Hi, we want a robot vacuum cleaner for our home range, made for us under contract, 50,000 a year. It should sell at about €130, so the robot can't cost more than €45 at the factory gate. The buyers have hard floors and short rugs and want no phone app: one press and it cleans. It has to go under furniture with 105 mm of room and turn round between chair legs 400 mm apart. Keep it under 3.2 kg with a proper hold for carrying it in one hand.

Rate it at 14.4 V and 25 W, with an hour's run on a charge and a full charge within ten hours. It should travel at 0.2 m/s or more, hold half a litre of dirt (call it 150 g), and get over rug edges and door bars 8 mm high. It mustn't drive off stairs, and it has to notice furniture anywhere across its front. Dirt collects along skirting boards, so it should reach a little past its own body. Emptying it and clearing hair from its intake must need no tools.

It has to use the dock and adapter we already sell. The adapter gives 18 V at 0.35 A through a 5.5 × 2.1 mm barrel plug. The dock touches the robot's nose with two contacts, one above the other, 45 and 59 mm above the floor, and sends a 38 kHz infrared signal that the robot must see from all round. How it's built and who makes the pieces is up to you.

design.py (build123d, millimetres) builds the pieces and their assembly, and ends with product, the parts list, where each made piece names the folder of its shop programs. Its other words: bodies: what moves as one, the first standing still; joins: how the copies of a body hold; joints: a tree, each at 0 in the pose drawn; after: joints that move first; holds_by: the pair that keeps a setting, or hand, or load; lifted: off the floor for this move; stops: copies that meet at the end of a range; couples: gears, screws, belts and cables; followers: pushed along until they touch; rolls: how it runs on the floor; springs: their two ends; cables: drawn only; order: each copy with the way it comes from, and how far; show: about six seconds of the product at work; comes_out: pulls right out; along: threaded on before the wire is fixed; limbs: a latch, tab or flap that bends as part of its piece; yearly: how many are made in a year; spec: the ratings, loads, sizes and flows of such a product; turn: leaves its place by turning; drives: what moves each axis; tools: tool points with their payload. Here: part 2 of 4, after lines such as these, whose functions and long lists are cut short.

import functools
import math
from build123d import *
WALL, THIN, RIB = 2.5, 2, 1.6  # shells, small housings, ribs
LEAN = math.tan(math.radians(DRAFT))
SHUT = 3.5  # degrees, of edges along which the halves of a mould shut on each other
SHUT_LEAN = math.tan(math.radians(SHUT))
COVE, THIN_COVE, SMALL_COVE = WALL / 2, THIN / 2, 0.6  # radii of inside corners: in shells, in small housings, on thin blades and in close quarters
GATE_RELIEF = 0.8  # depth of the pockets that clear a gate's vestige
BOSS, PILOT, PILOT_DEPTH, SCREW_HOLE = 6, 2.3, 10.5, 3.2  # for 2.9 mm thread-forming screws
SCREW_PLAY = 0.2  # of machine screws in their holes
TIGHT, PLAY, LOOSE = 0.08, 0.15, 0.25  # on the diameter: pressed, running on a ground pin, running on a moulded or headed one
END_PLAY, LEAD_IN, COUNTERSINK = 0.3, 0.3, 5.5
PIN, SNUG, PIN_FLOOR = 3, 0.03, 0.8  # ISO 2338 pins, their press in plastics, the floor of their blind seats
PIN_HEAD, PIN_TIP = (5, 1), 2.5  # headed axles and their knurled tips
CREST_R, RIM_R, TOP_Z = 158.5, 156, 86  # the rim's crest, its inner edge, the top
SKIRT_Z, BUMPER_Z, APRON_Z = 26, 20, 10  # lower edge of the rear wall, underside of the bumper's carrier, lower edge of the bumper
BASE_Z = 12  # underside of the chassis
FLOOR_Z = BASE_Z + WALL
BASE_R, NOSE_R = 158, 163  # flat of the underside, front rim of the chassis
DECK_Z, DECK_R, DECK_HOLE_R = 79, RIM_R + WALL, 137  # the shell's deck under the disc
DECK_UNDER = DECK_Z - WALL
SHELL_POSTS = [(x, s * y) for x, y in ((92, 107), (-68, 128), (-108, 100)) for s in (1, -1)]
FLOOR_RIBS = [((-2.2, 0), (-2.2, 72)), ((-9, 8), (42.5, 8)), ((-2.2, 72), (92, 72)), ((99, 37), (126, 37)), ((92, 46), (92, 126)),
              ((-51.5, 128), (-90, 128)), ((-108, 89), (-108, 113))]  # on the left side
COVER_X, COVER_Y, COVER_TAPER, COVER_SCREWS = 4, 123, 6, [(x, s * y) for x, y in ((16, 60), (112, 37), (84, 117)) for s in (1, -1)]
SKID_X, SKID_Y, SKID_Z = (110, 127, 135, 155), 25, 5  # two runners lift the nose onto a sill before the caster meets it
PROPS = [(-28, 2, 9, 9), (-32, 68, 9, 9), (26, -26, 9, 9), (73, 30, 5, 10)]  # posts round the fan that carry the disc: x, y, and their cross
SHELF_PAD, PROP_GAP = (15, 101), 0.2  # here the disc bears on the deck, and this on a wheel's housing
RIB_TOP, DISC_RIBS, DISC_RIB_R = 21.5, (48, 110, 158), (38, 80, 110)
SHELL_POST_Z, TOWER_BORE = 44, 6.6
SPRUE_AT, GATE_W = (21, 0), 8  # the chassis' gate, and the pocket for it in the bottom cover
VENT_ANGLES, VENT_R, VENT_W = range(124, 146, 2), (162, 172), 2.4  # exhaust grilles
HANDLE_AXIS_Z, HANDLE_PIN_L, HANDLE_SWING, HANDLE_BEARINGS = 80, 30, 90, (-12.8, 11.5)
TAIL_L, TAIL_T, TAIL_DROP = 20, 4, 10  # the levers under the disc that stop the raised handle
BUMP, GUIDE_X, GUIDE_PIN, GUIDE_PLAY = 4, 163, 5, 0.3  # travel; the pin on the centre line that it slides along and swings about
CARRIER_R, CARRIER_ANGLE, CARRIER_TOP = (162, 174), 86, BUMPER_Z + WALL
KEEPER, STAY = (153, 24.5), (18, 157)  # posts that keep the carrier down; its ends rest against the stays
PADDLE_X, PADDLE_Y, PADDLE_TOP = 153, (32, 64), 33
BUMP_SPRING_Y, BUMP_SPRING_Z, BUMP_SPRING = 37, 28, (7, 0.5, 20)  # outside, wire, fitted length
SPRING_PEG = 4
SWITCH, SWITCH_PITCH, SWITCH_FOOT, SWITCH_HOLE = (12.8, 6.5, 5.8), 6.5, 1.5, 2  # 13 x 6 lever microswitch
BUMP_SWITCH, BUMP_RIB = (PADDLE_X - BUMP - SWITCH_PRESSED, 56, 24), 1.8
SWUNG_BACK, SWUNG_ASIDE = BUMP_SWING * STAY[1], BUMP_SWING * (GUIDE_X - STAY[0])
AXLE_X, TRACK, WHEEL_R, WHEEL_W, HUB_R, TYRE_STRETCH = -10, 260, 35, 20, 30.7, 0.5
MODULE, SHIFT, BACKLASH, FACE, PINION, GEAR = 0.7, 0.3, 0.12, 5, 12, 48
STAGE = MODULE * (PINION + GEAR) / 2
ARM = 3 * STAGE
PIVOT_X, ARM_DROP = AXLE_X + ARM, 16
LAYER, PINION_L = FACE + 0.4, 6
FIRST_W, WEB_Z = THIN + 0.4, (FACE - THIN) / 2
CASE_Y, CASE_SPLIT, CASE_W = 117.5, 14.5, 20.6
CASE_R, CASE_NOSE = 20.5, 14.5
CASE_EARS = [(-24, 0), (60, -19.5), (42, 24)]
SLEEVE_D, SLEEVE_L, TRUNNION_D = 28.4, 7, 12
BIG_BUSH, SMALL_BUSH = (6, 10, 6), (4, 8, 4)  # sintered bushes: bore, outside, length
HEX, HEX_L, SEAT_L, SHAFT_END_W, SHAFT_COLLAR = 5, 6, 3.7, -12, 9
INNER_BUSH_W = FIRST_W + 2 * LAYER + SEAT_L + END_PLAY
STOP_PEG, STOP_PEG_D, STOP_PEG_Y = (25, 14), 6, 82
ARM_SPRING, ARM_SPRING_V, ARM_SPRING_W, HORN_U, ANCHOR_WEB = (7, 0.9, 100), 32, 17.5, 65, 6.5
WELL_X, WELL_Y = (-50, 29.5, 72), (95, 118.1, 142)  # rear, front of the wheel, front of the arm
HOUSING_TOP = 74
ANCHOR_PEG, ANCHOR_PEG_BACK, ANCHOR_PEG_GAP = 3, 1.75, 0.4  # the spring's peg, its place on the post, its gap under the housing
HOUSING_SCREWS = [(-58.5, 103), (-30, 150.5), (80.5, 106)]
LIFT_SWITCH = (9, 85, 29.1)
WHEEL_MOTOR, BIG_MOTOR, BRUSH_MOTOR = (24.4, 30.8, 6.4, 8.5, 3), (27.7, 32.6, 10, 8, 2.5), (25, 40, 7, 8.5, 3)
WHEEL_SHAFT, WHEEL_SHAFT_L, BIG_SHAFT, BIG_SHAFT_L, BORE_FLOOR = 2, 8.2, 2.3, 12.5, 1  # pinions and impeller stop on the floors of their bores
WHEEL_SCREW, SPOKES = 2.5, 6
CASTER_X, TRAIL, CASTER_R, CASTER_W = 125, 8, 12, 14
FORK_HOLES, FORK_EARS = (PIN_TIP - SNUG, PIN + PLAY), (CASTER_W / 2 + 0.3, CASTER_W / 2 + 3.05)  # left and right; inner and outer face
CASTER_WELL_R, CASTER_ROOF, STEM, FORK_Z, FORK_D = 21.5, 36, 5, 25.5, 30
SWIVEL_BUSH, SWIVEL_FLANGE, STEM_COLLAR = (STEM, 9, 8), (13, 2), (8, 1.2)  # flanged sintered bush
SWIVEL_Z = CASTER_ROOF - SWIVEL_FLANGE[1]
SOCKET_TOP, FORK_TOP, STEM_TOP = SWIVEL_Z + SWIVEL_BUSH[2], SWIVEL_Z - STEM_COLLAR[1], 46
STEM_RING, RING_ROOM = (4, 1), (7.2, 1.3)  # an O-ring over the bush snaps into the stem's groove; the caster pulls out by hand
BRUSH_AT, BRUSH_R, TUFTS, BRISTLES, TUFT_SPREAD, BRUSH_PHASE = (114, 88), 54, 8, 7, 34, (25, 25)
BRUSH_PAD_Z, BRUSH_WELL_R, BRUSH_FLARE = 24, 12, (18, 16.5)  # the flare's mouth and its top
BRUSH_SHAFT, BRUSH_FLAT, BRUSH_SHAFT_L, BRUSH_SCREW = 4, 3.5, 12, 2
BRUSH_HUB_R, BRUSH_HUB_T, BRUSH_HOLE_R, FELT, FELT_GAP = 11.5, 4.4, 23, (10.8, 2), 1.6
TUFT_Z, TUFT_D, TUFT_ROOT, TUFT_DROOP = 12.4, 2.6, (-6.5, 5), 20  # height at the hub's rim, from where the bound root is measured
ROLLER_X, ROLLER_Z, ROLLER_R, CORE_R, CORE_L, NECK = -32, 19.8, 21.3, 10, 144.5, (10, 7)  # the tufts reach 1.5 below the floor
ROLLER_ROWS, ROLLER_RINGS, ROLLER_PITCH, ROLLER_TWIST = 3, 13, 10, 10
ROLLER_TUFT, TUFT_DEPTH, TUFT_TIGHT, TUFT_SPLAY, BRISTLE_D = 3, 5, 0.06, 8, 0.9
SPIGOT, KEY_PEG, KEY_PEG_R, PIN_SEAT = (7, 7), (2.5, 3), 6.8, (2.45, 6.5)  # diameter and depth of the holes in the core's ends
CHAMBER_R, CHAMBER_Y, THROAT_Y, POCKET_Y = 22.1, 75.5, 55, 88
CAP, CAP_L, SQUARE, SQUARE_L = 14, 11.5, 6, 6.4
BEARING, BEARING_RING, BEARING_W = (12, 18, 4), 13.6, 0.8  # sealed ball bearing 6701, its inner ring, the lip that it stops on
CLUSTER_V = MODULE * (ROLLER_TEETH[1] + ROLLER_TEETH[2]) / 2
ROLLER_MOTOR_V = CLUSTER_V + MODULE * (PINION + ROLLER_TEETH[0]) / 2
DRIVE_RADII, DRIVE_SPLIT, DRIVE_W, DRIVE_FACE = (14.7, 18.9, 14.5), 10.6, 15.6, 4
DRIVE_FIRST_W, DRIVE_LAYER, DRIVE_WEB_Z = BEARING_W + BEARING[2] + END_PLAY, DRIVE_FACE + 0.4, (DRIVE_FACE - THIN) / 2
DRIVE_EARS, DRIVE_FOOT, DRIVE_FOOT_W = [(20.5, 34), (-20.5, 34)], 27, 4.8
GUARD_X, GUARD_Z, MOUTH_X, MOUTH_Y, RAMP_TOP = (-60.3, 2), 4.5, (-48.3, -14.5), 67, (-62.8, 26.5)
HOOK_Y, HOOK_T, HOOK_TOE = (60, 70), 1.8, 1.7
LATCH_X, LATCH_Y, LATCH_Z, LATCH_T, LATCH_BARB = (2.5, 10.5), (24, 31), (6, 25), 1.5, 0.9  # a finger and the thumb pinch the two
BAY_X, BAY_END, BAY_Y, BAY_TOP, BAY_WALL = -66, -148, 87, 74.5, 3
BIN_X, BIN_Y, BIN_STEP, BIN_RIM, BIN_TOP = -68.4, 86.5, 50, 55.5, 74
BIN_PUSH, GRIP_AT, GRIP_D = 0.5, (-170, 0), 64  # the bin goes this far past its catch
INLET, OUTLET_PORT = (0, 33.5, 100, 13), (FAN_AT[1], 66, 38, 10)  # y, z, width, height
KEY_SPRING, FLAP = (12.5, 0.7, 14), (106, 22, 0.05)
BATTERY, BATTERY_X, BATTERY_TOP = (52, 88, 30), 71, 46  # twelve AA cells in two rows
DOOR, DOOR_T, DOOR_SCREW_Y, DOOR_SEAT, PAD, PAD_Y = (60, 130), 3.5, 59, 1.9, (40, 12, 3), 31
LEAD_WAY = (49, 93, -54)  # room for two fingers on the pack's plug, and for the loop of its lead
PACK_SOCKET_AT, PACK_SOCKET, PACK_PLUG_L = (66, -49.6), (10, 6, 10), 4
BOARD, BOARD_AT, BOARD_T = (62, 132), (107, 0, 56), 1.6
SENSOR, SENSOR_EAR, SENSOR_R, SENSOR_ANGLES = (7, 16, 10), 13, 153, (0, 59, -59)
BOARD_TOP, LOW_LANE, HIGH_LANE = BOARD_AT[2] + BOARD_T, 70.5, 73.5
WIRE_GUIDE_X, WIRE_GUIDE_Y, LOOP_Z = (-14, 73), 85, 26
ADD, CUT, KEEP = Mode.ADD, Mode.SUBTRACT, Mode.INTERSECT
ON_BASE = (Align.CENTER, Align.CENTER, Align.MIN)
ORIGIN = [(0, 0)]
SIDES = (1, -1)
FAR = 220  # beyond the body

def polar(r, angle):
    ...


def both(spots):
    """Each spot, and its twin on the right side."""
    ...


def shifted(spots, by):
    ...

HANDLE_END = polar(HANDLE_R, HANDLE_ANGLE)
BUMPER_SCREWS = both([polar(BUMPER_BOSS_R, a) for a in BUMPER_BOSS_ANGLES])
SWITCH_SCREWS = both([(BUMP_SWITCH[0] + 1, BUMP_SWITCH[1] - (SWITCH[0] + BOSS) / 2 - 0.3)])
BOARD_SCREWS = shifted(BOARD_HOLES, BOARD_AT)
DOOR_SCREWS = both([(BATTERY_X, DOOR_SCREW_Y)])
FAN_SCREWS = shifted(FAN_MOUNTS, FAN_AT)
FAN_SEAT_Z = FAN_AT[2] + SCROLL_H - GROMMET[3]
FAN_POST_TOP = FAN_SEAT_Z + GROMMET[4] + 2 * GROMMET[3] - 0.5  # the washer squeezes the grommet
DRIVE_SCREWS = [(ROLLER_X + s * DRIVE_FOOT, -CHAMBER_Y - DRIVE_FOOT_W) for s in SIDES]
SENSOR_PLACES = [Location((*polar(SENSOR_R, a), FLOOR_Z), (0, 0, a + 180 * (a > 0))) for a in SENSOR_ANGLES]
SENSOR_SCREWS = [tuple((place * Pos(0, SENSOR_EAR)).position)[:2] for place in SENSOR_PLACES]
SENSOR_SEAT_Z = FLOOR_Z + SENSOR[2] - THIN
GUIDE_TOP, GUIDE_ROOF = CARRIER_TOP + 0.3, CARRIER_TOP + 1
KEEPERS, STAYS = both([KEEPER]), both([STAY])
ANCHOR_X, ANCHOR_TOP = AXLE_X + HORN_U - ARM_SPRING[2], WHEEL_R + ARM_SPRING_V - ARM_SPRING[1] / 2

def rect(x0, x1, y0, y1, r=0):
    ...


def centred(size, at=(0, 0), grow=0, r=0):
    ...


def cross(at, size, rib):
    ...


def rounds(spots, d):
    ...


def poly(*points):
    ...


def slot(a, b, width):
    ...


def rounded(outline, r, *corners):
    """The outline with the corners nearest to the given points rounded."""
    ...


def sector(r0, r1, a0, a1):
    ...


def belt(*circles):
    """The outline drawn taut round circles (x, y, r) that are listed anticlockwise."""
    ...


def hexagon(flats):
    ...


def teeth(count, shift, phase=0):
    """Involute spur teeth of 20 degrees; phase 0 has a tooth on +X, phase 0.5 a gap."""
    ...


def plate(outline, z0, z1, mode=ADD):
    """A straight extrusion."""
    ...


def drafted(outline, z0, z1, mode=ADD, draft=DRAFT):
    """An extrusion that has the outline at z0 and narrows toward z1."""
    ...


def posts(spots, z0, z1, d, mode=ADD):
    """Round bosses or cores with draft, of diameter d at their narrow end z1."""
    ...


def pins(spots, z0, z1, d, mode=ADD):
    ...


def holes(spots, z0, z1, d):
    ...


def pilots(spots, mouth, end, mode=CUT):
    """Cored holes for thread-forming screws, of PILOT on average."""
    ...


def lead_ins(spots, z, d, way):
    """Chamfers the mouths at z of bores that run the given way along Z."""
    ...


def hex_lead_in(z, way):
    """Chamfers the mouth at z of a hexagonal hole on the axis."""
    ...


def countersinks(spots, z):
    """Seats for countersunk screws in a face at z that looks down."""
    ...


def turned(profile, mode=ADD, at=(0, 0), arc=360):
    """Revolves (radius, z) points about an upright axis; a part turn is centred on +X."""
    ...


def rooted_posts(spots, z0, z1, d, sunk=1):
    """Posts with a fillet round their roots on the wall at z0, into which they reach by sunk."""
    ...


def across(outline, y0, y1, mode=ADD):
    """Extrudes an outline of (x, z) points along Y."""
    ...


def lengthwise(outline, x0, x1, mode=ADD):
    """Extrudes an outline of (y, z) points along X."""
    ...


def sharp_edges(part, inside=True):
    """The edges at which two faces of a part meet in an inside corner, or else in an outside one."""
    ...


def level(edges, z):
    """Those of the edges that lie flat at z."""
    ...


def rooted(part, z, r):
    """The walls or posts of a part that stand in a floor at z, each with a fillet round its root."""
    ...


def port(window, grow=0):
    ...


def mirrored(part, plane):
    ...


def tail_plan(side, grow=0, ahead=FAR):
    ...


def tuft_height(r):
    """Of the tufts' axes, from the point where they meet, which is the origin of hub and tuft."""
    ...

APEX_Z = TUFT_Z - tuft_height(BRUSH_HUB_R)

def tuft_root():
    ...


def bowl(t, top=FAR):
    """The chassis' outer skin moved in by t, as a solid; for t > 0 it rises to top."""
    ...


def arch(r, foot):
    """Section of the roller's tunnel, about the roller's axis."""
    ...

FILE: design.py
@functools.cache
def chamber(t):
    """The roller's tunnel, the throat to the bin and the pocket for the roller's cap, grown by t."""
    foot = BASE_Z - 1 if t < THIN else BASE_Z + 1
    with BuildPart() as room:
        across(arch(CHAMBER_R + t, foot - ROLLER_Z).moved(Pos(ROLLER_X, ROLLER_Z)), -CHAMBER_Y, CHAMBER_Y + 5)
        drafted(rect(-FAR, FAR, -FAR, CHAMBER_Y + 1 + t), foot, BAY_TOP, KEEP)
        fillet(room.faces().sort_by(Axis.Y)[-1].edges() - level(room.edges(), foot), THIN_COVE + t)
        with BuildPart() as throat:
            drafted(rect(BAY_X + 2.5 - t, ROLLER_X, -THROAT_Y - t, THROAT_Y + t), foot, ROLLER_Z + CHAMBER_R - 0.5 + t)
            fillet(throat.edges().group_by(Axis.Z)[-1].sort_by(SortBy.LENGTH)[:2] + ([] if t else throat.edges().filter_by(Axis.Z, tolerance=2).sort_by(Axis.X)[:2]), THIN_COVE + t)
        with BuildPart() as pocket:
            drafted(rect(ROLLER_X - CAP / 2 - 0.25 - t, ROLLER_X + CAP / 2 + 0.25 + t, CHAMBER_Y - 5, POCKET_Y + t), foot, ROLLER_Z + CAP / 2 + 0.1 + t)
            fillet(pocket.edges() - level(pocket.edges(), foot), THIN_COVE + t)
    return room.part


def well(side, t=0):
    """Plan of a wheel's well at the height of the pivot, grown by t."""
    (x0, x1, x2), (y0, y1, y2) = WELL_X, WELL_Y
    corners = [(x0 - t, y0 - t), (x2 + t, y0 - t), (x2 + t, y1 + t), (x1 + t, y1 + t), (x1 + t, y2 + t), (x0 - t, y2 + t)]
    corners = [(x, side * y) for x, y in corners]
    return rounded(rounded(poly(*corners), COVE + t, *corners[:3], *corners[4:]), COVE + WALL + 0.1 - t, corners[3])


def pivot_seats(side, mode=CUT):
    """Cuts the seats of the arm's trunnion and sleeve."""
    across(rounds([(PIVOT_X, WHEEL_R)], TRUNNION_D + 0.25), side * (WELL_Y[0] - 4), side * (WELL_Y[0] + 1), mode)
    across(rounds([(PIVOT_X, WHEEL_R)], SLEEVE_D + 0.25), side * (WELL_Y[1] - 1), side * (WELL_Y[1] + 4), mode)


def housing_webs(side, width):
    """Plan of the webs from a wheel well's wall to its three screws."""
    (a, b, c), (x0, _, x2) = HOUSING_SCREWS, WELL_X
    return [rect(*x, *(side * v for v in y)) for x, y in (((a[0], x0 - 1), (a[1] - width / 2, a[1] + width / 2)), ((b[0] - width / 2, b[0] + width / 2), (WELL_Y[2] + 1, b[1])), ((x2 + 1, c[0]), (c[1] - width / 2, c[1] + width / 2)))]


@functools.cache
def battery_bay(t):
    """The battery's bay with the door's recess and the way for the lead, grown by t."""
    foot = BASE_Z - 1 if t < THIN else BASE_Z + 1
    with BuildPart() as room:
        drafted(centred(BATTERY[:2], (BATTERY_X, 0), 0.9 + t) + rect(LEAD_WAY[0] - t, LEAD_WAY[1] + t, 0, LEAD_WAY[2] - t), foot, BATTERY_TOP + t)
        fillet(room.edges() - level(room.edges(), foot), COVE + 0.4 * t)
        drafted(centred(DOOR, (BATTERY_X, 0), 0.5 + t, r=4.2 + t), foot, BASE_Z + THIN + t)
    return room.part


def cored_towers():
    """Tall posts of the chassis that are cored from below: spots, top, outside and core diameter, top of the core."""
    return [(BOARD_SCREWS[:4], BOARD_AT[2], BOSS + 1, 3.4, BOARD_AT[2] - PILOT_DEPTH - THIN),
            (FAN_SCREWS, FAN_SEAT_Z, BOSS + 2.4, 4.2, FAN_POST_TOP - PILOT_DEPTH - THIN),
            (both(HOUSING_SCREWS), WHEEL_R, BOSS + 0.6, 3, WHEEL_R - PILOT_DEPTH - 0.5),
            (SHELL_POSTS, SHELL_POST_Z + 1.5, TOWER_BORE + 2 * THIN, TOWER_BORE, SHELL_POST_Z - WALL)]


def drive_window():
    return rect(ROLLER_X - DRIVE_RADII[0] - 2.6, ROLLER_X + DRIVE_RADII[0] + 2.6, -CHAMBER_Y - DRIVE_W - 0.4, -CHAMBER_Y) + rect(ROLLER_X - CHAMBER_R - 0.2, ROLLER_X + CHAMBER_R + 0.2, -CHAMBER_Y - THIN - 0.3, -CHAMBER_Y + 1)


def bump_peg_windows(t=0):
    """The ways up from below to the undersides of the pegs of the bumper's springs, reaching t into their seats."""
    x = PADDLE_X - BUMP_SPRING[2]
    with BuildPart() as windows:
        for s in SIDES:
            drafted(rect(x - WALL, x + SPRING_PEG + 1, s * BUMP_SPRING_Y - 3.4, s * BUMP_SPRING_Y + 3.4), BASE_Z, BUMP_SPRING_Z, draft=SHUT)
        drafted(rect(x - t - (BUMP_SPRING_Z - BASE_Z) * LEAN, FAR, -FAR, FAR), BASE_Z, BUMP_SPRING_Z, KEEP)
    return windows.part


def brush_well(t=0):
    """Section of a side brush's well, grown by t; it flares out over the tufts."""
    (mouth, top), r, foot = BRUSH_FLARE, BRUSH_WELL_R + t, BASE_Z + (1.5 if t > THIN else -1)
    corner = (r, BRUSH_PAD_Z + t)
    return rounded(poly((0, foot), (mouth + t, foot), (mouth + t, BASE_Z + t), (r + 0.1, top + t), corner, (0, BRUSH_PAD_Z + t)), SMALL_COVE + 0.4 * t, corner)


def guard_windows():
    """Slots for the guard's hooks, and windows for its latches."""
    hooks = [rect(GUARD_X[0] - 0.2, ROLLER_X - CHAMBER_R - THIN - 0.3, s * (HOOK_Y[0] - 0.2), s * (HOOK_Y[1] + 0.2)) for s in SIDES]
    return hooks + [rect(LATCH_X[0] - 0.5, LATCH_X[1] + 2, s * (LATCH_Y[0] - 0.5), s * (LATCH_Y[1] + 0.15)) for s in SIDES]


def chassis_room():
    """The room in the tub, round the bin's bay and the roller's tunnel. The tunnel's right end stays square, for the gear case."""
    side = BAY_Y + BAY_WALL
    with BuildPart() as room:
        add(bowl(WALL, DECK_Z))
        drafted(rounded(rect(-FAR, BAY_X + BAY_WALL, -side, side), WALL, *both([(BAY_X, side)])), FLOOR_Z - 1, TOP_Z, CUT)
        add(chamber(THIN), mode=CUT)
        edges = [(edge, edge.center()) for edge in sharp_edges(room.part, inside=False)]
        fillet([edge for edge, at in edges if BAY_END < at.X < 0 and abs(at.Y) < WELL_Y[0] and at.Z < BAY_TOP and abs(at.Y + CHAMBER_Y) > 0.1], COVE)
        rim_ends = sharp_edges(room.part, inside=False).filter_by(GeomType.HYPERBOLA)  # where the sloping wall meets the two slanted end walls
        fillet([edge for edge in rim_ends if -20 < edge.center().X < 0 and edge.center().Z < SKIRT_Z - 3], COVE)
    return room.part


def make_chassis():
    root, brushes, caster = FLOOR_Z - 1, both([BRUSH_AT]), [(CASTER_X, 0)]
    with BuildPart() as chassis:
        add(bowl(0))
        half, foot = BAY_Y + BAY_WALL + 1.5, SKIRT_Z - 1
        drafted(rect(BAY_END, 0, -half, half), foot, BAY_TOP - 0.5)  # stock for the bay's walls and the tunnel
        drafted(rect(BAY_X - 1, 0, WALL - BAY_Y, BAY_Y - WALL), foot, DECK_UNDER - 0.3)  # the bulkhead rises to the deck
        add(chassis_room(), mode=CUT)
        with BuildPart(mode=CUT) as bay:
            grow = (DECK_UNDER - root) * LEAN
            drafted(rect(-FAR, BAY_X + grow, -BAY_Y - grow, BAY_Y + grow), DECK_UNDER, FLOOR_Z)
            fillet(bay.edges() - level(bay.edges(), DECK_UNDER), 0.8)  # clears the bin's lower edges
        for s in SIDES:  # the bin's stops
            drafted(rect(BIN_X + BIN_PUSH - (BIN_STEP - root) * LEAN, BAY_X + 1, s * 70, s * (70 + THIN)), root, BIN_STEP)
        add(battery_bay(WALL))
        fillet(level(sharp_edges(chassis.part), BASE_Z + THIN + WALL), COVE)
        x, y = BOARD_SCREWS[1]  # webs from the bay to the tower and to the well that stand close by it
        drafted(rect(x - 2.8, x + 2.8, y, LEAD_WAY[2] - 1), root, BATTERY_TOP + THIN)
        drafted(rect(BATTERY_X + BATTERY[0] / 2 + THIN, CASTER_X - CASTER_WELL_R + THIN, -9, 9), root, CASTER_ROOF + THIN)
        with BuildPart(mode=Mode.PRIVATE) as hood:
            posts(caster, root, CASTER_ROOF + WALL, 2 * (CASTER_WELL_R + THIN))
            posts(caster, CASTER_ROOF, SOCKET_TOP + RING_ROOM[1] + RIB, SWIVEL_BUSH[1] + 2 * THIN)
            socket, rim = level(hood.edges(), CASTER_ROOF + WALL).sort_by(SortBy.RADIUS)
            fillet(socket, COVE)
            fillet(rim, WALL)
        add(rooted(hood.part, FLOOR_Z, COVE))
        with BuildPart():  # wells of the side brushes, and the posts and ribs that the bumper's carrier lies on
            for at in brushes:
                turned(brush_well(WALL), at=at)
            posts(KEEPERS, root, BUMPER_Z, BOSS + 3)
            for x, y in STAYS:
                drafted(cross((x + 2, y), (22, RIB), RIB) + cross((x, y), (RIB, 28), RIB), root, BUMPER_Z)
            pins(KEEPERS + STAYS, root, GUIDE_TOP, BOSS)
            add(bowl(1), mode=KEEP)
        posts([(GUIDE_X, 0)], BUMPER_Z, BUMPER_Z - 3, GUIDE_PIN + 1)
        pins([(GUIDE_X, 0)], BUMPER_Z, GUIDE_TOP, GUIDE_PIN)
        for x, y, *size in PROPS:
            foot = root if ROLLER_X + CHAMBER_R < x < BATTERY_X - BATTERY[0] / 2 else ROLLER_Z + CHAMBER_R - 1
            prop = rounded(cross(ORIGIN[0], size, 1.5 + 2 * (DECK_Z - foot) * LEAN), COVE, *both([(1, 1), (-1, 1)]))
            drafted(prop.moved(Pos(x, y)), foot, DECK_Z - PROP_GAP)
            if x > ROLLER_X + CHAMBER_R:  # on the flat
                fillet(chassis.edges(Select.NEW), THIN_COVE)
        with BuildPart(mode=Mode.PRIVATE) as wells:  # wheel wells up to the pivots
            for s in SIDES:
                drafted(well(s, WALL + 0.1), root, WHEEL_R)
        add(rooted(wells.part, FLOOR_Z, COVE))
        with BuildPart():  # pilots and webs of the posts for the wheels' housings
            for s in SIDES:
                pins([(x, s * y) for x, y in HOUSING_SCREWS], WHEEL_R - 1, WHEEL_R + 1.2, 5)
                for web in housing_webs(s, 1.8):
                    drafted(web, root, WHEEL_R - 1)
        with BuildPart():  # ribs of the floor
            for ends in FLOOR_RIBS:
                for s in SIDES:
                    drafted(slot(*[(x, s * y) for x, y in ends], RIB), root, RIB_TOP)
        with BuildPart():  # towers and bosses
            for spots, top, outside, _, _ in cored_towers():
                rooted_posts(spots, FLOOR_Z, top, outside)
            posts(FAN_SCREWS, FAN_SEAT_Z, FAN_POST_TOP, BOSS)
            rooted_posts(BOARD_SCREWS[4:], BATTERY_TOP + WALL, BOARD_AT[2], BOSS)
            rooted_posts(DOOR_SCREWS, BASE_Z + THIN + WALL, BASE_Z + THIN + PILOT_DEPTH + 1.5, BOSS)
            for spots, top in ((COVER_SCREWS, BASE_Z + PILOT_DEPTH + 1.5), (DRIVE_SCREWS, ROLLER_Z + 2), (SENSOR_SCREWS, SENSOR_SEAT_Z), (SWITCH_SCREWS, BUMP_SWITCH[2] + SWITCH[2])):
                rooted_posts(spots, FLOOR_Z, top, BOSS)
            x, y = DRIVE_SCREWS[1]
            drafted(rect(BAY_X + 1, x, y - 2, y + 2), root, ROLLER_Z + 1.5)
            for x, y in SWITCH_SCREWS:
                drafted(slot((x, y), (x - 6, y), RIB), root, BUMP_SWITCH[2])
        seat = PADDLE_X - BUMP_SPRING[2]
        with BuildPart(mode=Mode.PRIVATE) as seats:  # of the bumper's springs and switches, and pockets of the lift switches
            for s in SIDES:
                y = s * BUMP_SPRING_Y
                drafted(rect(seat - WALL, seat + (BUMP_SPRING_Z - root) * LEAN, y - 5, y + 5), root, PADDLE_TOP)
                drafted(rect(seat - 8, seat - 1, y - 0.9, y + 0.9), root, PADDLE_TOP - 2)
                pegs = [(BUMP_SWITCH[0], s * BUMP_SWITCH[1] + k * SWITCH_PITCH / 2) for k in SIDES]
                posts(pegs, root, BUMP_SWITCH[2], 3.8)
                for x, y in pegs:  # the paddle stops on these ribs, right under the lever that it presses
                    r, top = (SWITCH_HOLE + TIGHT) / 2, BUMP_SWITCH[2] + SWITCH[2] - 0.5
                    turned([(0, BUMP_SWITCH[2]), (r, BUMP_SWITCH[2]), (r, top - 1), (r - LEAD_IN, top), (0, top)], at=(x, y))
                    drafted(rect(x, PADDLE_X - BUMP + (BUMPER_Z - FLOOR_Z) * LEAN, y - BUMP_RIB / 2, y + BUMP_RIB / 2), FLOOR_Z, CARRIER_TOP + 0.5)
                at, foot = (LIFT_SWITCH[0], s * LIFT_SWITCH[1]), LIFT_SWITCH[2] - SWITCH_FOOT
                drafted(centred(SWITCH[::2], at, 1.7), root, foot + 4.5)
                plate(centred(SWITCH[::2], at, -TIGHT / 2), foot + 3, foot + 5, CUT)
                drafted(centred(SWITCH[::2], at, -0.01), foot + 3, foot, CUT)
                drafted(centred((SWITCH[0] - 0.6, 3), at) + centred((8, 3), (at[0] + 6, at[1])), foot + 5, FLOOR_Z, CUT)
            for x in WIRE_GUIDE_X:  # forks for the leads to the switch panel
                drafted(rect(x - 1.3, x + 1.3, WIRE_GUIDE_Y - 6.6, WIRE_GUIDE_Y + 6.6), root, HIGH_LANE + 1.3)
                drafted(centred((4, 8.6), (x, WIRE_GUIDE_Y)), DECK_UNDER, HIGH_LANE - 1, CUT)
        add(rooted(seats.part, FLOOR_Z, SMALL_COVE))
        for x in WIRE_GUIDE_X:  # ribs from the forks to the wheel's well
            drafted(rect(x - RIB / 2, x + RIB / 2, WIRE_GUIDE_Y, WELL_Y[0] - 0.5), root, WHEEL_R - 1)
        with BuildPart():  # kerbs of the drop sensors
            for place in SENSOR_PLACES:
                plate((centred(SENSOR[:2], grow=0.3 + 1.2) - centred(SENSOR[:2], grow=0.3)).moved(Pos(0, 0, -FLOOR_Z) * place), root, FLOOR_Z + THIN)
        add(bump_peg_windows(), mode=CUT)
        lengthwise(rounds([(s * BUMP_SPRING_Y, BUMP_SPRING_Z) for s in SIDES], SPRING_PEG), seat - 1, seat + SPRING_PEG - 1)
        add(chamber(0), mode=CUT)
        add(battery_bay(0), mode=CUT)
        plate(centred(PACK_SOCKET, PACK_SOCKET_AT, 0.15), BATTERY_TOP - THIN, BATTERY_TOP + WALL, CUT)
        plate(drive_window(), BASE_Z, FLOOR_Z + COVE, CUT)
        holes([GRIP_AT], BASE_Z, FLOOR_Z + 1, GRIP_D)  # the fingers grip the bin here
        for s in SIDES:
            drafted(well(s), WHEEL_R, BASE_Z - 1, CUT)
            pivot_seats(s)
            y = s * (CASE_Y - ARM_SPRING_W)
            drafted(rect(ANCHOR_X - 4, ANCHOR_X + (WHEEL_R + ARM_SPRING_V - BASE_Z) * LEAN, y - 4, y + 4) + rect(WELL_X[0] + 0.4, ANCHOR_X - 1, y - 1.2, y + 1.2), BASE_Z, ANCHOR_TOP)
            drafted(rect(WELL_X[0] - 0.8, WELL_X[0] + 1.5, y - 1.15, y + 1.15) + rect(ANCHOR_X - 3.5, ANCHOR_X - 0.5, s * (WELL_Y[0] - 1), y - s * 3), BASE_Z, WHEEL_R - 1)
            drafted(rect(ANCHOR_X - 1, ANCHOR_X + ANCHOR_WEB, y - 1.5, y + 1.5), BASE_Z, WHEEL_R + ARM_SPRING_V - ARM_SPRING[0] / 2 - 1)  # web of the spring's post
            posts([(ANCHOR_X - ANCHOR_PEG_BACK, y)], ANCHOR_TOP, HOUSING_TOP - THIN - ANCHOR_PEG_GAP, ANCHOR_PEG)  # takes the spring's loop; the housing keeps it on
        with BuildPart(mode=CUT) as cores:  # wells, cores and holes from below
            posts(caster, BASE_Z - 1, CASTER_ROOF, 2 * CASTER_WELL_R - 0.4)
            fillet(level(cores.edges(), CASTER_ROOF), COVE)
            pins(caster, CASTER_ROOF, SOCKET_TOP, SWIVEL_BUSH[1] - TIGHT)
            pins(caster, SOCKET_TOP, SOCKET_TOP + RING_ROOM[1], RING_ROOM[0])
            pins(caster, SOCKET_TOP, STEM_TOP, STEM + 0.4)
            for at in brushes:
                turned(brush_well(), at=at)
            pins(brushes, BRUSH_PAD_Z, BRUSH_PAD_Z + WALL, BRUSH_MOTOR[2] + 0.1)
            pins([(x, y + k * BRUSH_MOTOR[3]) for x, y in brushes for k in SIDES], BRUSH_PAD_Z, BRUSH_PAD_Z + WALL, BRUSH_MOTOR[4] + SCREW_PLAY)
            for spots, _, _, core, top in cored_towers():
                posts(spots, BASE_Z - 1, top, core)
            pins(SHELL_POSTS, SHELL_POST_Z - WALL, SHELL_POST_Z, SCREW_HOLE)
            pins(SHELL_POSTS, SHELL_POST_Z, SHELL_POST_Z + 2, BOSS + 1.4)
            pilots(DOOR_SCREWS, BASE_Z + THIN, BASE_Z + THIN + PILOT_DEPTH, ADD)
            pilots(COVER_SCREWS, BASE_Z, BASE_Z + PILOT_DEPTH, ADD)
        with BuildPart(mode=CUT):  # pilots and windows from above
            pilots(BOARD_SCREWS[:4], BOARD_AT[2], BOARD_AT[2] - PILOT_DEPTH, ADD)
            pilots(BOARD_SCREWS[4:], BOARD_AT[2], BATTERY_TOP + 1.2, ADD)
            pilots(FAN_SCREWS, FAN_POST_TOP, FAN_POST_TOP - PILOT_DEPTH, ADD)
            pilots(both(HOUSING_SCREWS), WHEEL_R + 2, WHEEL_R + 1.5 - PILOT_DEPTH, ADD)
            pilots(KEEPERS + DRIVE_SCREWS + SENSOR_SCREWS, SKIRT_Z, BASE_Z + 1.3, ADD)
            pilots(STAYS, SKIRT_Z, BASE_Z + 1.9, ADD)
            pilots(SWITCH_SCREWS, BUMP_SWITCH[2] + SWITCH[2], BASE_Z + 4, ADD)
            for window in guard_windows() + [centred(SENSOR[:2], grow=-1).moved(Pos(0, 0, -FLOOR_Z) * place) for place in SENSOR_PLACES]:
                plate(window, BASE_Z, FLOOR_Z + COVE, ADD)
            for angle in VENT_ANGLES:
                for s in SIDES:
                    drafted(rect(*VENT_R, -VENT_W / 2, VENT_W / 2).moved(Rot(0, 0, s * angle)), SKIRT_Z, BASE_Z)
        lead_ins(caster, CASTER_ROOF, SWIVEL_BUSH[1] - TIGHT, 1)
        lengthwise(port(INLET) + port(OUTLET_PORT), BAY_X - 1, BAY_X + BAY_WALL + 0.2, CUT)
    return chassis.part


def stay_window(side, grow=0):
    """The stay rests against its rear edge, and is free everywhere else."""
    (x, y), r = STAY, BOSS / 2 + grow
    return rect(x - r, x + 2 * SWUNG_BACK + r + 0.5, side * y - SWUNG_ASIDE - r - 0.4, side * y + SWUNG_ASIDE + r + 0.4, r)


def guide_groove(mode=CUT):
    plate(slot((GUIDE_X - BUMP, 0), (GUIDE_X + BUMP + 0.4, 0), GUIDE_PIN + GUIDE_PLAY), BUMPER_Z, GUIDE_ROOF, mode)


def guide_bridge(mode=ADD):
    """Bridges the pin's groove."""
    drafted(rect(GUIDE_X - 2.4, CARRIER_R[1] - 0.3, -GUIDE_PIN - 0.8, GUIDE_PIN + 0.8), BUMPER_Z, GUIDE_ROOF + WALL, mode, SHUT)


def make_bumper_carrier():
    z0, z1 = BUMPER_Z, CARRIER_TOP
    with BuildPart() as carrier:
        plate(sector(*CARRIER_R, -CARRIER_ANGLE, CARRIER_ANGLE), z0, z1)
        plate(rect(GUIDE_X - 2, GUIDE_X + 2, -KEEPER[1], KEEPER[1]), z0, z1)
        guide_bridge()
        guide_groove()
        holes(both([BRUSH_AT]), z0, z1, 2 * (BRUSH_WELL_R + WALL + BUMP + 1))
        for s in SIDES:
            x, y = KEEPER[0], s * KEEPER[1]
            plate(slot((x, y), (x + 2 * BUMP, y), BOSS + 7), z0, z1)
            plate(stay_window(s, 2.8), z0, z1)
            plate(stay_window(s), z0, z1, CUT)
            y0, y1 = (s * v for v in PADDLE_Y)  # a paddle, which takes a spring and works a switch
            plate(rect(PADDLE_X, CARRIER_R[0] + 2, y, s * BUMP_SWITCH[1]), z0, z1)
            plate(rect(0, PADDLE_X, y0, y1), z0, z1, CUT)
            plate(slot((x - 0.2, y), (x + BUMP + 0.2, y), BOSS + 1), z0, z1, CUT)
            drafted(rect(PADDLE_X, PADDLE_X + WALL, y0, y1), z1, PADDLE_TOP)
            for v in (BUMP_SWITCH[1], BUMP_SPRING_Y):
                drafted(rect(PADDLE_X + 1, PADDLE_X + 9, s * v - RIB / 2, s * v + RIB / 2), z1, PADDLE_TOP - 3)
            lengthwise(rounds([(s * BUMP_SPRING_Y, BUMP_SPRING_Z)], SPRING_PEG), PADDLE_X - SPRING_PEG + 1, PADDLE_X + 1)
        holes(BUMPER_SCREWS, z0, z1, SCREW_HOLE)
    return carrier.part


def make_bottom_cover():
    """Shuts the core holes in the front of the chassis against dust, and slides up onto sills."""
    z = BASE_Z - THIN
    with BuildPart() as cover:
        turned([(0, z), (BASE_R - COVER_TAPER, z), (BASE_R - 0.2, BASE_Z - 1), (BASE_R, BASE_Z), (0, BASE_Z)])
        plate(rect(COVER_X, FAR, -COVER_Y, COVER_Y), z, BASE_Z, KEEP)
        for s in SIDES:
            plate(rect(-FAR, WELL_X[2] + 0.5, s * WELL_Y[0], s * FAR, 4), z, BASE_Z, CUT)
            with BuildPart():
                across(poly(*zip(SKID_X, (z + 0.9, SKID_Z, SKID_Z, z + 0.9))), s * (SKID_Y - THIN), s * (SKID_Y + THIN))
                drafted(centred((2 * FAR, THIN), (0, s * SKID_Y)), z + 1, 0, KEEP)
        plate(centred((2 * LATCH_X[1] + 8, 2 * LATCH_Y[1] + 36), r=4), z, BASE_Z, CUT)  # for fingers on the guard's latches
        plate(centred(DOOR, (BATTERY_X, 0), 1, r=5), z, BASE_Z, CUT)
        holes([(CASTER_X, 0)], z, BASE_Z, 2 * CASTER_WELL_R + 0.4)
        holes(both([BRUSH_AT]), z, BASE_Z, 2 * BRUSH_HOLE_R)
        plate(rect(BATTERY_X, FAR, -11, 11), z, BASE_Z, CUT)  # for the front drop sensor
        holes(SHELL_POSTS[:2], z, BASE_Z, TOWER_BORE + 0.6)
        posts([SPRUE_AT], BASE_Z, BASE_Z - GATE_RELIEF, GATE_W, CUT)
        holes(COVER_SCREWS, z, BASE_Z, SCREW_HOLE)
        countersinks(COVER_SCREWS, z)
    return cover.part

def make_battery_door():
    with BuildPart() as door:
        drafted(centred(DOOR, r=3.7), 0, DOOR_T)
        holes(both([(0, DOOR_SCREW_Y)]), 0, DOOR_T, SCREW_HOLE)
        holes(both([(0, DOOR_SCREW_Y)]), 0, DOOR_SEAT, BOSS + 0.2)
    return door.part


def make_battery_pad():
    with BuildPart() as pad:
        plate(centred(PAD[:2], r=3), 0, PAD[2])
    return pad.part


# Wheel modules

def case_outline(t=0):
    """Outline of the wheel's gear case, moved in by t: the axle at the origin, the pivot at ARM."""
    return belt((0, 0, CASE_R - t), (2 * STAGE, 0, CASE_R - t), (ARM, 0, CASE_NOSE - t), (2 * STAGE, 0, CASE_R - t))


GEAR_PINS = [(2 * STAGE, 0), (STAGE, 0)]


def ear_webs(ears, towards, width):
    return [slot(ear, (ear[0] + (to[0] - ear[0]) * 0.14, ear[1] + (to[1] - ear[1]) * 0.14), width) for ear, to in zip(ears, towards)]


@functools.cache
def make_left_gear_case():
    pivot, root, (bore, bush, length) = [(ARM, 0)], (SLEEVE_D / 2, 0), BIG_BUSH
    with BuildPart() as case:
        drafted(case_outline(), CASE_SPLIT, -SLEEVE_L, draft=1)
        with BuildPart(mode=CUT):  # leaves the outer pivot, a sleeve round the motor
            turned(rounded(poly(root, (FAR, 0), (FAR, -SLEEVE_L), (root[0] - SLEEVE_L * 2 * LEAN, -SLEEVE_L)), SMALL_COVE, root), at=pivot[0])
        for ear in ear_webs(CASE_EARS, [(0, 0), GEAR_PINS[0], GEAR_PINS[0]], BOSS):
            drafted(ear, CASE_SPLIT, CASE_SPLIT - PILOT_DEPTH)
        with BuildPart(mode=CUT) as room:
            drafted(case_outline(THIN), CASE_SPLIT, THIN, draft=1)
            pins(GEAR_PINS[:1], THIN, FIRST_W + WEB_Z - 0.1, BOSS, CUT)
            posts(GEAR_PINS[1:], THIN, FIRST_W + LAYER + WEB_Z - 0.1, BOSS, CUT)
            fillet(level(room.edges(), THIN), THIN_COVE)
        with BuildPart(mode=CUT) as seat:
            posts(pivot, -SLEEVE_L, 0, WHEEL_MOTOR[0] + 0.3)
            fillet(level(seat.edges(), 0), 0.8)  # clears the edge of the motor's can
        holes(pivot, 0, THIN, WHEEL_MOTOR[2] + 0.1)
        holes(both([(ARM, WHEEL_MOTOR[3])]), 0, THIN, WHEEL_MOTOR[4] + SCREW_PLAY)
        posts(ORIGIN, 0, THIN - length - 1.2, bush + 2 * THIN)
        fillet(level(sharp_edges(case.part), 0), THIN_COVE)
        holes(ORIGIN, THIN - length, THIN, bush - TIGHT)
        holes(ORIGIN, THIN - length - 1.2, THIN, bore + 1)
        lead_ins(ORIGIN, THIN, bush - TIGHT, -1)
        holes(GEAR_PINS, PIN_FLOOR, CASE_SPLIT, PIN - SNUG)
        pilots(CASE_EARS, CASE_SPLIT, CASE_SPLIT - PILOT_DEPTH)
    return case.part


def horn_outline():
    return poly((HORN_U, CASE_NOSE - 1.5), (HORN_U + 7, CASE_NOSE - 4.5), (HORN_U + 6, ARM_SPRING_V + 3), (HORN_U, ARM_SPRING_V + 3))


@functools.cache
def make_left_gear_lid():
    pivot, inner, (bore, bush, length) = [(ARM, 0)], CASE_W - THIN, SMALL_BUSH
    bush_w, collar = INNER_BUSH_W, CASE_Y - WELL_Y[0] - 0.3
    with BuildPart() as lid:
        drafted(case_outline(), CASE_SPLIT, CASE_W)
        for ear in ear_webs(CASE_EARS, [(0, 0), GEAR_PINS[0], GEAR_PINS[0]], BOSS + 0.6):
            plate(ear, CASE_SPLIT, CASE_SPLIT + THIN)
        plate(horn_outline(), ARM_SPRING_W - 1.5, ARM_SPRING_W + 1.5)
        holes([(HORN_U + 3, ARM_SPRING_V)], CASE_SPLIT, CASE_W, THIN)  # takes the spring's hook
        plate(case_outline(THIN + 0.12) & rect(STAGE - 8, FAR, -FAR, FAR), CASE_SPLIT - 1.2, CASE_SPLIT)  # the lap
        drafted(case_outline(THIN) & rect(-FAR, STAGE - 7.5, -FAR, FAR), CASE_SPLIT - 1.5, inner, CUT)
        drafted(case_outline(THIN + 1.2), CASE_SPLIT - 1.5, inner, CUT)
        pins(ORIGIN, bush_w, bush_w + length + 0.9, bush + 2 * THIN)
        holes(ORIGIN, bush_w, bush_w + length, bush - TIGHT)
        lead_ins(ORIGIN, bush_w, bush - TIGHT, 1)
        holes(ORIGIN, bush_w, CASE_W + 3, bore + 1)
        posts(GEAR_PINS[:1], inner, FIRST_W + LAYER + FACE + END_PLAY, BOSS)
        pins(GEAR_PINS[1:], FIRST_W + 2 * LAYER + FACE + END_PLAY, inner, BOSS)
        pins(GEAR_PINS, CASE_W, CASE_W + 1.3, BOSS)
        posts(GEAR_PINS, 0, CASE_W + 0.5, PIN + 0.1, CUT)
        for k, spot in enumerate(GEAR_PINS, 1):
            lead_ins([spot], FIRST_W + k * LAYER + FACE + END_PLAY, PIN + 0.3, 1)
        pins(pivot, CASE_W, collar, TRUNNION_D + 4)
        pins(pivot, collar, collar + 4, TRUNNION_D)  # the inner pivot
        posts(pivot, collar + 4, CASE_W, TRUNNION_D - 2 * THIN, CUT)
        posts([STOP_PEG], CASE_W, CASE_Y - STOP_PEG_Y, STOP_PEG_D - 2 * (WELL_Y[0] - STOP_PEG_Y) * LEAN)  # ends the swing both ways, and works the lift switch
        posts([STOP_PEG], CASE_Y - STOP_PEG_Y, CASE_W, 2.4, CUT)
        holes(CASE_EARS, CASE_SPLIT, CASE_W, SCREW_HOLE)
        holes(CASE_EARS, CASE_SPLIT + THIN, CASE_W, BOSS)
    return lid.part


def make_right_gear_case():
    return mirrored(make_left_gear_case(), Plane.YZ)


def make_right_gear_lid():
    return mirrored(make_left_gear_lid(), Plane.YZ)


def peg_notch(mode=CUT):
    """Its top stops the arm under the robot's weight."""
    x, top = AXLE_X + STOP_PEG[0], WHEEL_R + STOP_PEG[1] + STOP_PEG_D / 2
    splay = (top - WHEEL_R) * SHUT_LEAN
    across(poly((x - 6 - splay, WHEEL_R), (x + 4 + splay, WHEEL_R), (x + 4, top), (x - 6, top)), WELL_Y[0] - 4, WELL_Y[0] + 1, mode)


def tail_notch(mode=CUT):
    """Room for the handle's end and its tail."""
    x, y = HANDLE_END
    drafted(rect(x - 10, x + 6, y - 10, WELL_Y[1] + 4) + tail_plan(1, 1.2, TAIL_DROP - 0.3), HOUSING_TOP + 1, HOUSING_TOP - THIN - 1.5, mode)


def housing_room(t):
    """The room in the left wheel's housing, grown by t."""
    with BuildPart() as room:
        drafted(well(1, t), WHEEL_R, HOUSING_TOP - THIN + t)
        fillet(room.faces().sort_by(Axis.Z)[-1].edges(), 0.8 + t)
    return room.part


@functools.cache
def make_left_wheel_housing():
    with BuildPart() as housing:
        add(housing_room(THIN))
        pins(HOUSING_SCREWS, WHEEL_R, WHEEL_R + 3, BOSS + 2)
        for web in housing_webs(1, BOSS + 1):
            plate(web, WHEEL_R, WHEEL_R + 3)
        add(housing_room(0), mode=CUT)
        holes(HOUSING_SCREWS, WHEEL_R, WHEEL_R + 3, SCREW_HOLE)
        holes(HOUSING_SCREWS, WHEEL_R, WHEEL_R + 1.4, 5.2)
        pivot_seats(1)
        peg_notch()
        tail_notch()
        (x, y), foot = HANDLE_END, HANDLE_AXIS_Z - TAIL_L - 1
        drafted(rect(x + TAIL_DROP - 0.1, WELL_X[2] + 1, y - 1.8, y + 1.8), HOUSING_TOP - 1, foot)  # stops the handle's tail
        drafted(cross(SHELF_PAD, (24, 12), RIB), HOUSING_TOP, DECK_UNDER - PROP_GAP)
        x, y = LIFT_SWITCH[0] - 4.2, LIFT_SWITCH[1] + THIN
        plate(rect(x - THIN, x + THIN, y, WELL_Y[0] - 1), WHEEL_R, WHEEL_R + WALL)  # keeps the lift switch in its pocket
        plate(rect(x - THIN, x + THIN, y, y + THIN), LIFT_SWITCH[2] - SWITCH_FOOT + SWITCH[1] + 0.2, WHEEL_R)
    return housing.part


def make_right_wheel_housing():
    return mirrored(make_left_wheel_housing(), Plane.XZ)


def motor_pinion(shaft):
    with BuildPart() as pinion:
        plate(teeth(PINION, SHIFT), 0, PINION_L + BORE_FLOOR)
        holes(ORIGIN, 0, PINION_L, shaft - TIGHT)
        lead_ins(ORIGIN, 0, shaft - TIGHT, 1)
    return pinion.part


def make_motor_pinion():
    return motor_pinion(WHEEL_SHAFT)


def make_roller_pinion():
    return motor_pinion(BIG_SHAFT)


def gear_wheel(count, shift, hub, hub_foot=0, face=FACE):
    """A moulded wheel: toothed rim, web in the middle, hub."""
    rim = MODULE * (count - 2.5 + 2 * shift) - 2 * 1.8
    plate(teeth(count, shift, 0.5), 0, face)
    holes(ORIGIN, 0, face, rim)
    pins(ORIGIN, (face - THIN) / 2, (face + THIN) / 2, rim)
    pins(ORIGIN, hub_foot, face, hub)


def make_cluster_gear():
    with BuildPart() as gear:
        gear_wheel(GEAR, -SHIFT, BOSS, WEB_Z)
        plate(teeth(PINION, SHIFT), (FACE + THIN) / 2, LAYER + FACE)
        holes(ORIGIN, 0, LAYER + FACE, PIN + PLAY)
        lead_ins(ORIGIN, WEB_Z, PIN + PLAY, 1)
    return gear.part


def make_output_gear():
    with BuildPart() as gear:
        gear_wheel(GEAR, -SHIFT, HEX + 5)
        holes(ORIGIN, SEAT_L, FACE, HEX + 8)
        plate(hexagon(HEX - 0.04), 0, FACE, CUT)
        hex_lead_in(0, 1)
    return gear.part


def make_wheel_shaft():
    """Its axis is the gear case's W."""
    collar, seat = THIN + 0.1, FIRST_W + 2 * LAYER
    with BuildPart() as shaft:
        plate(hexagon(HEX), SHAFT_END_W, SHAFT_END_W + HEX_L)
        pins(ORIGIN, SHAFT_END_W + HEX_L, seat, BIG_BUSH[0] - 0.04)
        pins(ORIGIN, collar, collar + THIN, SHAFT_COLLAR)
        plate(hexagon(HEX), seat, seat + SEAT_L)
        pins(ORIGIN, seat + SEAT_L, seat + SEAT_L + SMALL_BUSH[2] + 0.3, SMALL_BUSH[0] - 0.04)
        chamfer(shaft.faces().sort_by(Axis.Z)[-1].edges(), LEAD_IN)
        holes(ORIGIN, SHAFT_END_W, SHAFT_END_W + 5, WHEEL_SCREW)
        holes(ORIGIN, SHAFT_END_W, SHAFT_END_W + 7, 2.05)
    return shaft.part


def tyre_seat(stretch=0):
    """(radius, z) points of the rim that the tyre lies on, with the ridge that keeps it there."""
    half = WHEEL_W / 2
    return shifted([(-0.2, -half), (0, -1.5), (1, -1.2), (1, 1.2), (0, 1.5), (-0.2, half)], (HUB_R - stretch / 2, 0))


def tyre_keys(stretch=0, mode=ADD):
    """Ribs across the rim, one on each spoke, that drive the tyre."""
    for k in range(SPOKES):
        for s in SIDES:
            drafted(rect(HUB_R - 1.5, HUB_R + 0.9 - stretch / 2, -1, 1).moved(Rot(0, 0, (k + 0.5) * 360 / SPOKES)), 0, s * WHEEL_W / 2, mode)


def make_wheel_hub():
    """+Z points inboard."""
    half, seat, boss = WHEEL_W / 2, SHAFT_END_W + TRACK / 2 - CASE_Y, HEX / 2 + WALL
    with BuildPart() as hub:
        corners = [(HUB_R - 2.2, seat - THIN), (HUB_R - 2.2, seat), (boss + HEX_L * LEAN, seat)]
        section = poly((0, seat - THIN), corners[0], (HUB_R - 2, -half), *tyre_seat(), (HUB_R - 2, half), *corners[1:], (boss, seat + HEX_L), (0, seat + HEX_L))
        turned(rounded(section, THIN_COVE, *corners))
        for k in range(SPOKES):
            spoke = Rot(0, 0, (k + 0.5) * 360 / SPOKES)
            drafted(rect(4.5, HUB_R - 1.5, -0.75, 0.75).moved(spoke), seat, seat + 4.5)
            drafted(rect(8, HUB_R - 1.5, -0.75, 0.75).moved(spoke), seat - THIN, -half + 2)
        tyre_keys()
        plate(hexagon(HEX + 0.04), seat, half, CUT)
        hex_lead_in(seat + HEX_L, -1)
        holes(ORIGIN, -half, half, WHEEL_SCREW + SCREW_PLAY)
    return hub.part


def make_tyre():
    half, lugs = WHEEL_W / 2, 18
    with BuildPart() as tyre:
        turned([*tyre_seat(TYRE_STRETCH), (WHEEL_R - 2, half), (WHEEL_R - 2, -half)])
        tyre_keys(TYRE_STRETCH, CUT)
        for s in SIDES:  # two rows of tread blocks, staggered
            with BuildSketch() as blocks:
                for k in range(lugs):
                    middle = 90 + (k + (s > 0) / 2) * 360 / lugs
                    add(sector(WHEEL_R - 2.5, WHEEL_R, middle - 6, middle + 6))
            extrude(blocks.sketch, half, dir=(0, 0, s))
    return tyre.part


def coil(spring):
    outside, wire, length = spring
    with BuildPart() as tube:
        pins(ORIGIN, 0, length, outside)
        holes(ORIGIN, 0, length, outside - 2 * wire)
    return tube.part


def make_arm_spring():
    return coil(ARM_SPRING)


def make_bumper_spring():
    return coil(BUMP_SPRING)


def make_key_spring():
    return coil(KEY_SPRING)


# Caster

STEM_D = STEM - 0.08  # it runs in the bush


def make_caster_fork():
    inner, top = CASTER_W / 2 + 0.3, FORK_Z + WALL
    with BuildPart() as fork:
        pins(ORIGIN, FORK_Z, top, FORK_D)
        posts(ORIGIN, top, FORK_TOP, STEM + 2 * THIN)
        for s in SIDES:
            with BuildPart():
                across(belt((-TRAIL, CASTER_R, 3.5), (-3, FORK_Z + 5, 10)), s * (inner - 1), s * (inner + 4))
                drafted(rect(-FAR, FAR, s * (inner - 0.1), s * (inner + 2.8)), FORK_Z, 0, KEEP)
                posts(ORIGIN, FORK_Z, 0, FORK_D - 0.4, KEEP)
        for s, d in zip(SIDES, FORK_HOLES):
            across(rounds([(-TRAIL, CASTER_R)], d), 0, s * FORK_D, CUT)
        holes(ORIGIN, FORK_Z, FORK_TOP, STEM_D - TIGHT)
        lead_ins(ORIGIN, FORK_TOP, STEM_D - TIGHT, -1)
    return fork.part


def make_caster_roller():
    half, bore = CASTER_W / 2, (PIN + LOOSE) / 2
    with BuildPart() as roller:
        with BuildSketch(Plane.XZ):
            with BuildLine():
                ThreePointArc((CASTER_R - 1.2, -half), (CASTER_R, 0), (CASTER_R - 1.2, half))
                side = [(CASTER_R - 2.8, half), (CASTER_R - 3, 1), (bore + 2, 1), (bore + 1.8, half), (bore, half)]
                Polyline((CASTER_R - 1.2, half), *side, *[(r, -z) for r, z in side[::-1]], (CASTER_R - 1.2, -half))
            make_face()
        revolve(axis=Axis.Z)
        fillet(sharp_edges(roller.part), THIN_COVE)
    return roller.part


def axle_profile(shank, tip):
    """A headed axle with a thinner tip; the head lies under z = 0."""
    (head, high), end = PIN_HEAD, shank + tip
    return [(0, -high), (head / 2, -high), (head / 2, 0), (PIN / 2, 0), (PIN / 2, shank), (PIN_TIP / 2, shank), (PIN_TIP / 2, end - LEAD_IN), (PIN_TIP / 2 - LEAD_IN, end), (0, end)]


CASTER_AXLE, ROLLER_AXLE = (sum(FORK_EARS) - 0.05, 3), (CAP_L - 0.7, PIN_SEAT[1] - 1)  # shank and tip


def make_caster_axle():
    with BuildPart() as axle:
        turned(axle_profile(*CASTER_AXLE))
    return axle.part


STEM_PROFILE = [(0, FORK_Z + 0.5), (STEM_D / 2 - LEAD_IN, FORK_Z + 0.5), (STEM_D / 2, FORK_Z + 0.5 + LEAD_IN), (STEM_D / 2, FORK_TOP), (STEM_COLLAR[0] / 2, FORK_TOP),
                (STEM_COLLAR[0] / 2, SWIVEL_Z), (STEM_D / 2, SWIVEL_Z), (STEM_D / 2, STEM_TOP - 1), (STEM_RING[0] / 2 - 0.1, STEM_TOP), (0, STEM_TOP)]


def make_caster_stem():
    with BuildPart() as stem:
        turned(STEM_PROFILE)
        plate(rounds(ORIGIN, STEM + 1) - rounds(ORIGIN, STEM_RING[0]), SOCKET_TOP, SOCKET_TOP + RING_ROOM[1], CUT)
    return stem.part


# Side brushes

def d_shaft(grow=0):
    return rounds(ORIGIN, BRUSH_SHAFT + grow) & rect(-FAR, BRUSH_FLAT - BRUSH_SHAFT / 2 + grow / 2, -FAR, FAR)


BRUSH_SEAT_Z = BRUSH_PAD_Z + WALL - BRUSH_SHAFT_L


def make_brush_hub():
    """An umbrella that holds the tufts pointing down at the floor; its screw's head lies in the hollow, and nothing of it below the bottom cover."""
    top, boss, half = BRUSH_PAD_Z - FELT_GAP - APEX_Z, BRUSH_SHAFT / 2 + THIN, BRUSH_HUB_T / 2 / math.cos(math.radians(TUFT_DROOP))
    r, under = BRUSH_HUB_R - 0.3, BRUSH_SEAT_Z - THIN - APEX_Z
    with BuildPart() as hub:
        turned([(0, under), (boss + 1, under), (r, tuft_height(r) - half), (BRUSH_HUB_R, tuft_height(BRUSH_HUB_R)), (r, tuft_height(r) + half),
                (boss + 0.1, tuft_height(boss + 1) + half), (boss, top), (0, top)])
        drafted(d_shaft(LOOSE), top, under + THIN, CUT)
        lead_ins(ORIGIN, top, BRUSH_SHAFT + LOOSE, -1)
        holes(ORIGIN, under, top, BRUSH_SCREW + SCREW_PLAY)
        with PolarLocations(0, TUFTS):
            add(tuft_root(), mode=CUT)
    return hub.part


def make_felt_washer():
    with BuildPart() as washer:
        plate(rounds(ORIGIN, FELT[0]) - rounds(ORIGIN, BRUSH_SHAFT + 0.2), 0, FELT[1])
    return washer.part


# Roller and its drive

CORE_Y = 1 - CHAMBER_Y
# Along the core, and angle: rows in a V, each a third of the pitch on from the last, so that the tufts sweep the whole mouth
TUFT_PLACES = [((k + 0.5) / ROLLER_ROWS - ROLLER_RINGS / 2, k % ROLLER_ROWS) for k in range(ROLLER_ROWS * ROLLER_RINGS)]
ROLLER_TUFTS = [(-CORE_Y + ring * ROLLER_PITCH, round(row * 360 / ROLLER_ROWS + abs(ring) * ROLLER_TWIST)) for ring, row in TUFT_PLACES]
DRILL_POINT = 0.3  # of the diameter
# Mouth, direction, diameter and depth
CORE_HOLES = [*[((*polar(CORE_R, angle), z), (*polar(-1, angle), 0), ROLLER_TUFT, TUFT_DEPTH) for z, angle in ROLLER_TUFTS],
              *[((x, 0, z), (0, 0, way), *size) for x, z, way, size in ((0, NECK[1], 1, SPIGOT), (KEY_PEG_R, NECK[1], 1, KEY_PEG), (0, CORE_L, -1, PIN_SEAT))]]


@functools.cache
def drilled(d, depth):
    with BuildPart() as hole:
        turned([(0, -1), (d / 2, -1), (d / 2, depth), (0, depth + DRILL_POINT * d)])
    return hole.part


def make_roller_core():
    """Solid rod, so that each tuft is stapled against the floor of a blind hole."""
    with BuildPart() as core:
        pins(ORIGIN, NECK[1], CORE_L, 2 * CORE_R)
        with BuildPart(mode=CUT):
            for mouth, along, d, depth in CORE_HOLES:
                add(drilled(d, depth).moved(Plane(mouth, z_dir=along).location))
    return core.part


def make_roller_tuft():
    r, root = (ROLLER_TUFT + TUFT_TIGHT) / 2, CORE_R - TUFT_DEPTH
    with BuildPart() as tuft:
        pins(ORIGIN, root, CORE_R, 2 * r)
        pins(ORIGIN, CORE_R, ROLLER_R, BRISTLE_D)
        for k in range(BRISTLES - 1):
            with Locations(Rot(0, 0, k * 360 / (BRISTLES - 1)) * Pos(r - BRISTLE_D * 0.6, 0, CORE_R - 0.2) * Rot(0, TUFT_SPLAY, 0)):
                Cylinder(BRISTLE_D / 2, ROLLER_R - CORE_R, align=ON_BASE)
    return tuft.part


def make_roller_plug():
    """The roller's drive end: a square for the gear, and a spigot and a peg for the core."""
    (neck, length), r, end = NECK, (SPIGOT[0] - PLAY) / 2, NECK[1] + SPIGOT[1] - 0.5
    with BuildPart() as plug:
        turned([(0, 0), (neck / 2 - 0.1, 0), (neck / 2, length - RIB), (CORE_R - 0.1, length - RIB), (CORE_R, length), (r, length), (r, length + 3), (r - LEAD_IN, end), (0, end)])
        drafted(centred((SQUARE, SQUARE), r=0.5), 0, -SQUARE_L)
        posts([(KEY_PEG_R, 0)], length, length + KEY_PEG[1] - 0.5, KEY_PEG[0] - PLAY)
        posts(ORIGIN, end, THIN, SPIGOT[0] - 3, CUT)
        posts(ORIGIN, THIN, RIB - SQUARE_L, WALL, CUT)
    return plug.part


def make_roller_pin():
    with BuildPart() as pin:
        turned(axle_profile(*ROLLER_AXLE))
    return pin.part


def make_roller_cap():
    with BuildPart() as cap:
        drafted(centred((CAP, CAP), r=1), CAP_L, 0)
        drafted(centred((CAP, CAP), grow=-1.5, r=0.5), CAP_L, RIB, CUT)
        posts(ORIGIN, RIB, CAP_L - PIN_HEAD[1] - 0.5, PIN + 3.2)  # the pin's head keeps the cap on the roller
        holes(ORIGIN, 0, CAP_L, PIN + LOOSE)
        lead_ins(ORIGIN, CAP_L - PIN_HEAD[1] - 0.5, PIN + LOOSE, -1)
    return cap.part


def drive_outline(t=0):
    """Outline of the roller's gear case, moved in by t: the roller's axis at the origin, the motor above it."""
    low, middle, high = ((0, v, r - t) for v, r in zip((0, CLUSTER_V, ROLLER_MOTOR_V), DRIVE_RADII))
    return belt(low, middle, high, middle)


def make_roller_gear_case():
    motor, cluster = [(0, ROLLER_MOTOR_V)], [(0, CLUSTER_V)]
    with BuildPart() as case:
        drafted(drive_outline(-DRIVE_SPLIT * LEAN), 0, DRIVE_SPLIT)
        plate(arch(CHAMBER_R + THIN, FLOOR_Z - ROLLER_Z) + centred((2 * CHAMBER_R, 4), (0, BASE_Z + 2 - ROLLER_Z)), 0, THIN)  # closes the tunnel's end
        for ear in ear_webs(DRIVE_EARS, [(0, 28)] * 2, BOSS):
            drafted(ear, 0, DRIVE_SPLIT)
        for s in SIDES:  # feet
            drafted(rect(s * (DRIVE_RADII[0] - 0.5), s * (DRIVE_FOOT + 3.5), 2, 2 + WALL), 0, DRIVE_FOOT_W + 3.5)
        with BuildPart(mode=CUT) as room:
            drafted(drive_outline(THIN), DRIVE_SPLIT, THIN, draft=1)
            fillet(level(room.edges(), THIN), THIN_COVE)
        across(rounds([(s * DRIVE_FOOT, DRIVE_FOOT_W) for s in SIDES], SCREW_HOLE), 1, 6, CUT)
        seat = BEARING_W + BEARING[2]
        pins(ORIGIN, THIN, seat, BEARING[1] + 2 * THIN)
        holes(ORIGIN, 0, seat, BEARING[1] - 2.4)
        holes(ORIGIN, BEARING_W, seat, BEARING[1] - TIGHT)
        lead_ins(ORIGIN, seat, BEARING[1] - TIGHT, -1)
        posts(cluster, THIN, DRIVE_FIRST_W + DRIVE_WEB_Z - 0.1, BOSS)
        holes(cluster, PIN_FLOOR, DRIVE_SPLIT, PIN - SNUG)
        holes(motor, 0, THIN, BIG_MOTOR[2] + 0.1)
        holes([(s * BIG_MOTOR[3], ROLLER_MOTOR_V) for s in SIDES], 0, THIN, BIG_MOTOR[4] + SCREW_PLAY)
        pilots(DRIVE_EARS, DRIVE_SPLIT, 0)
    return case.part
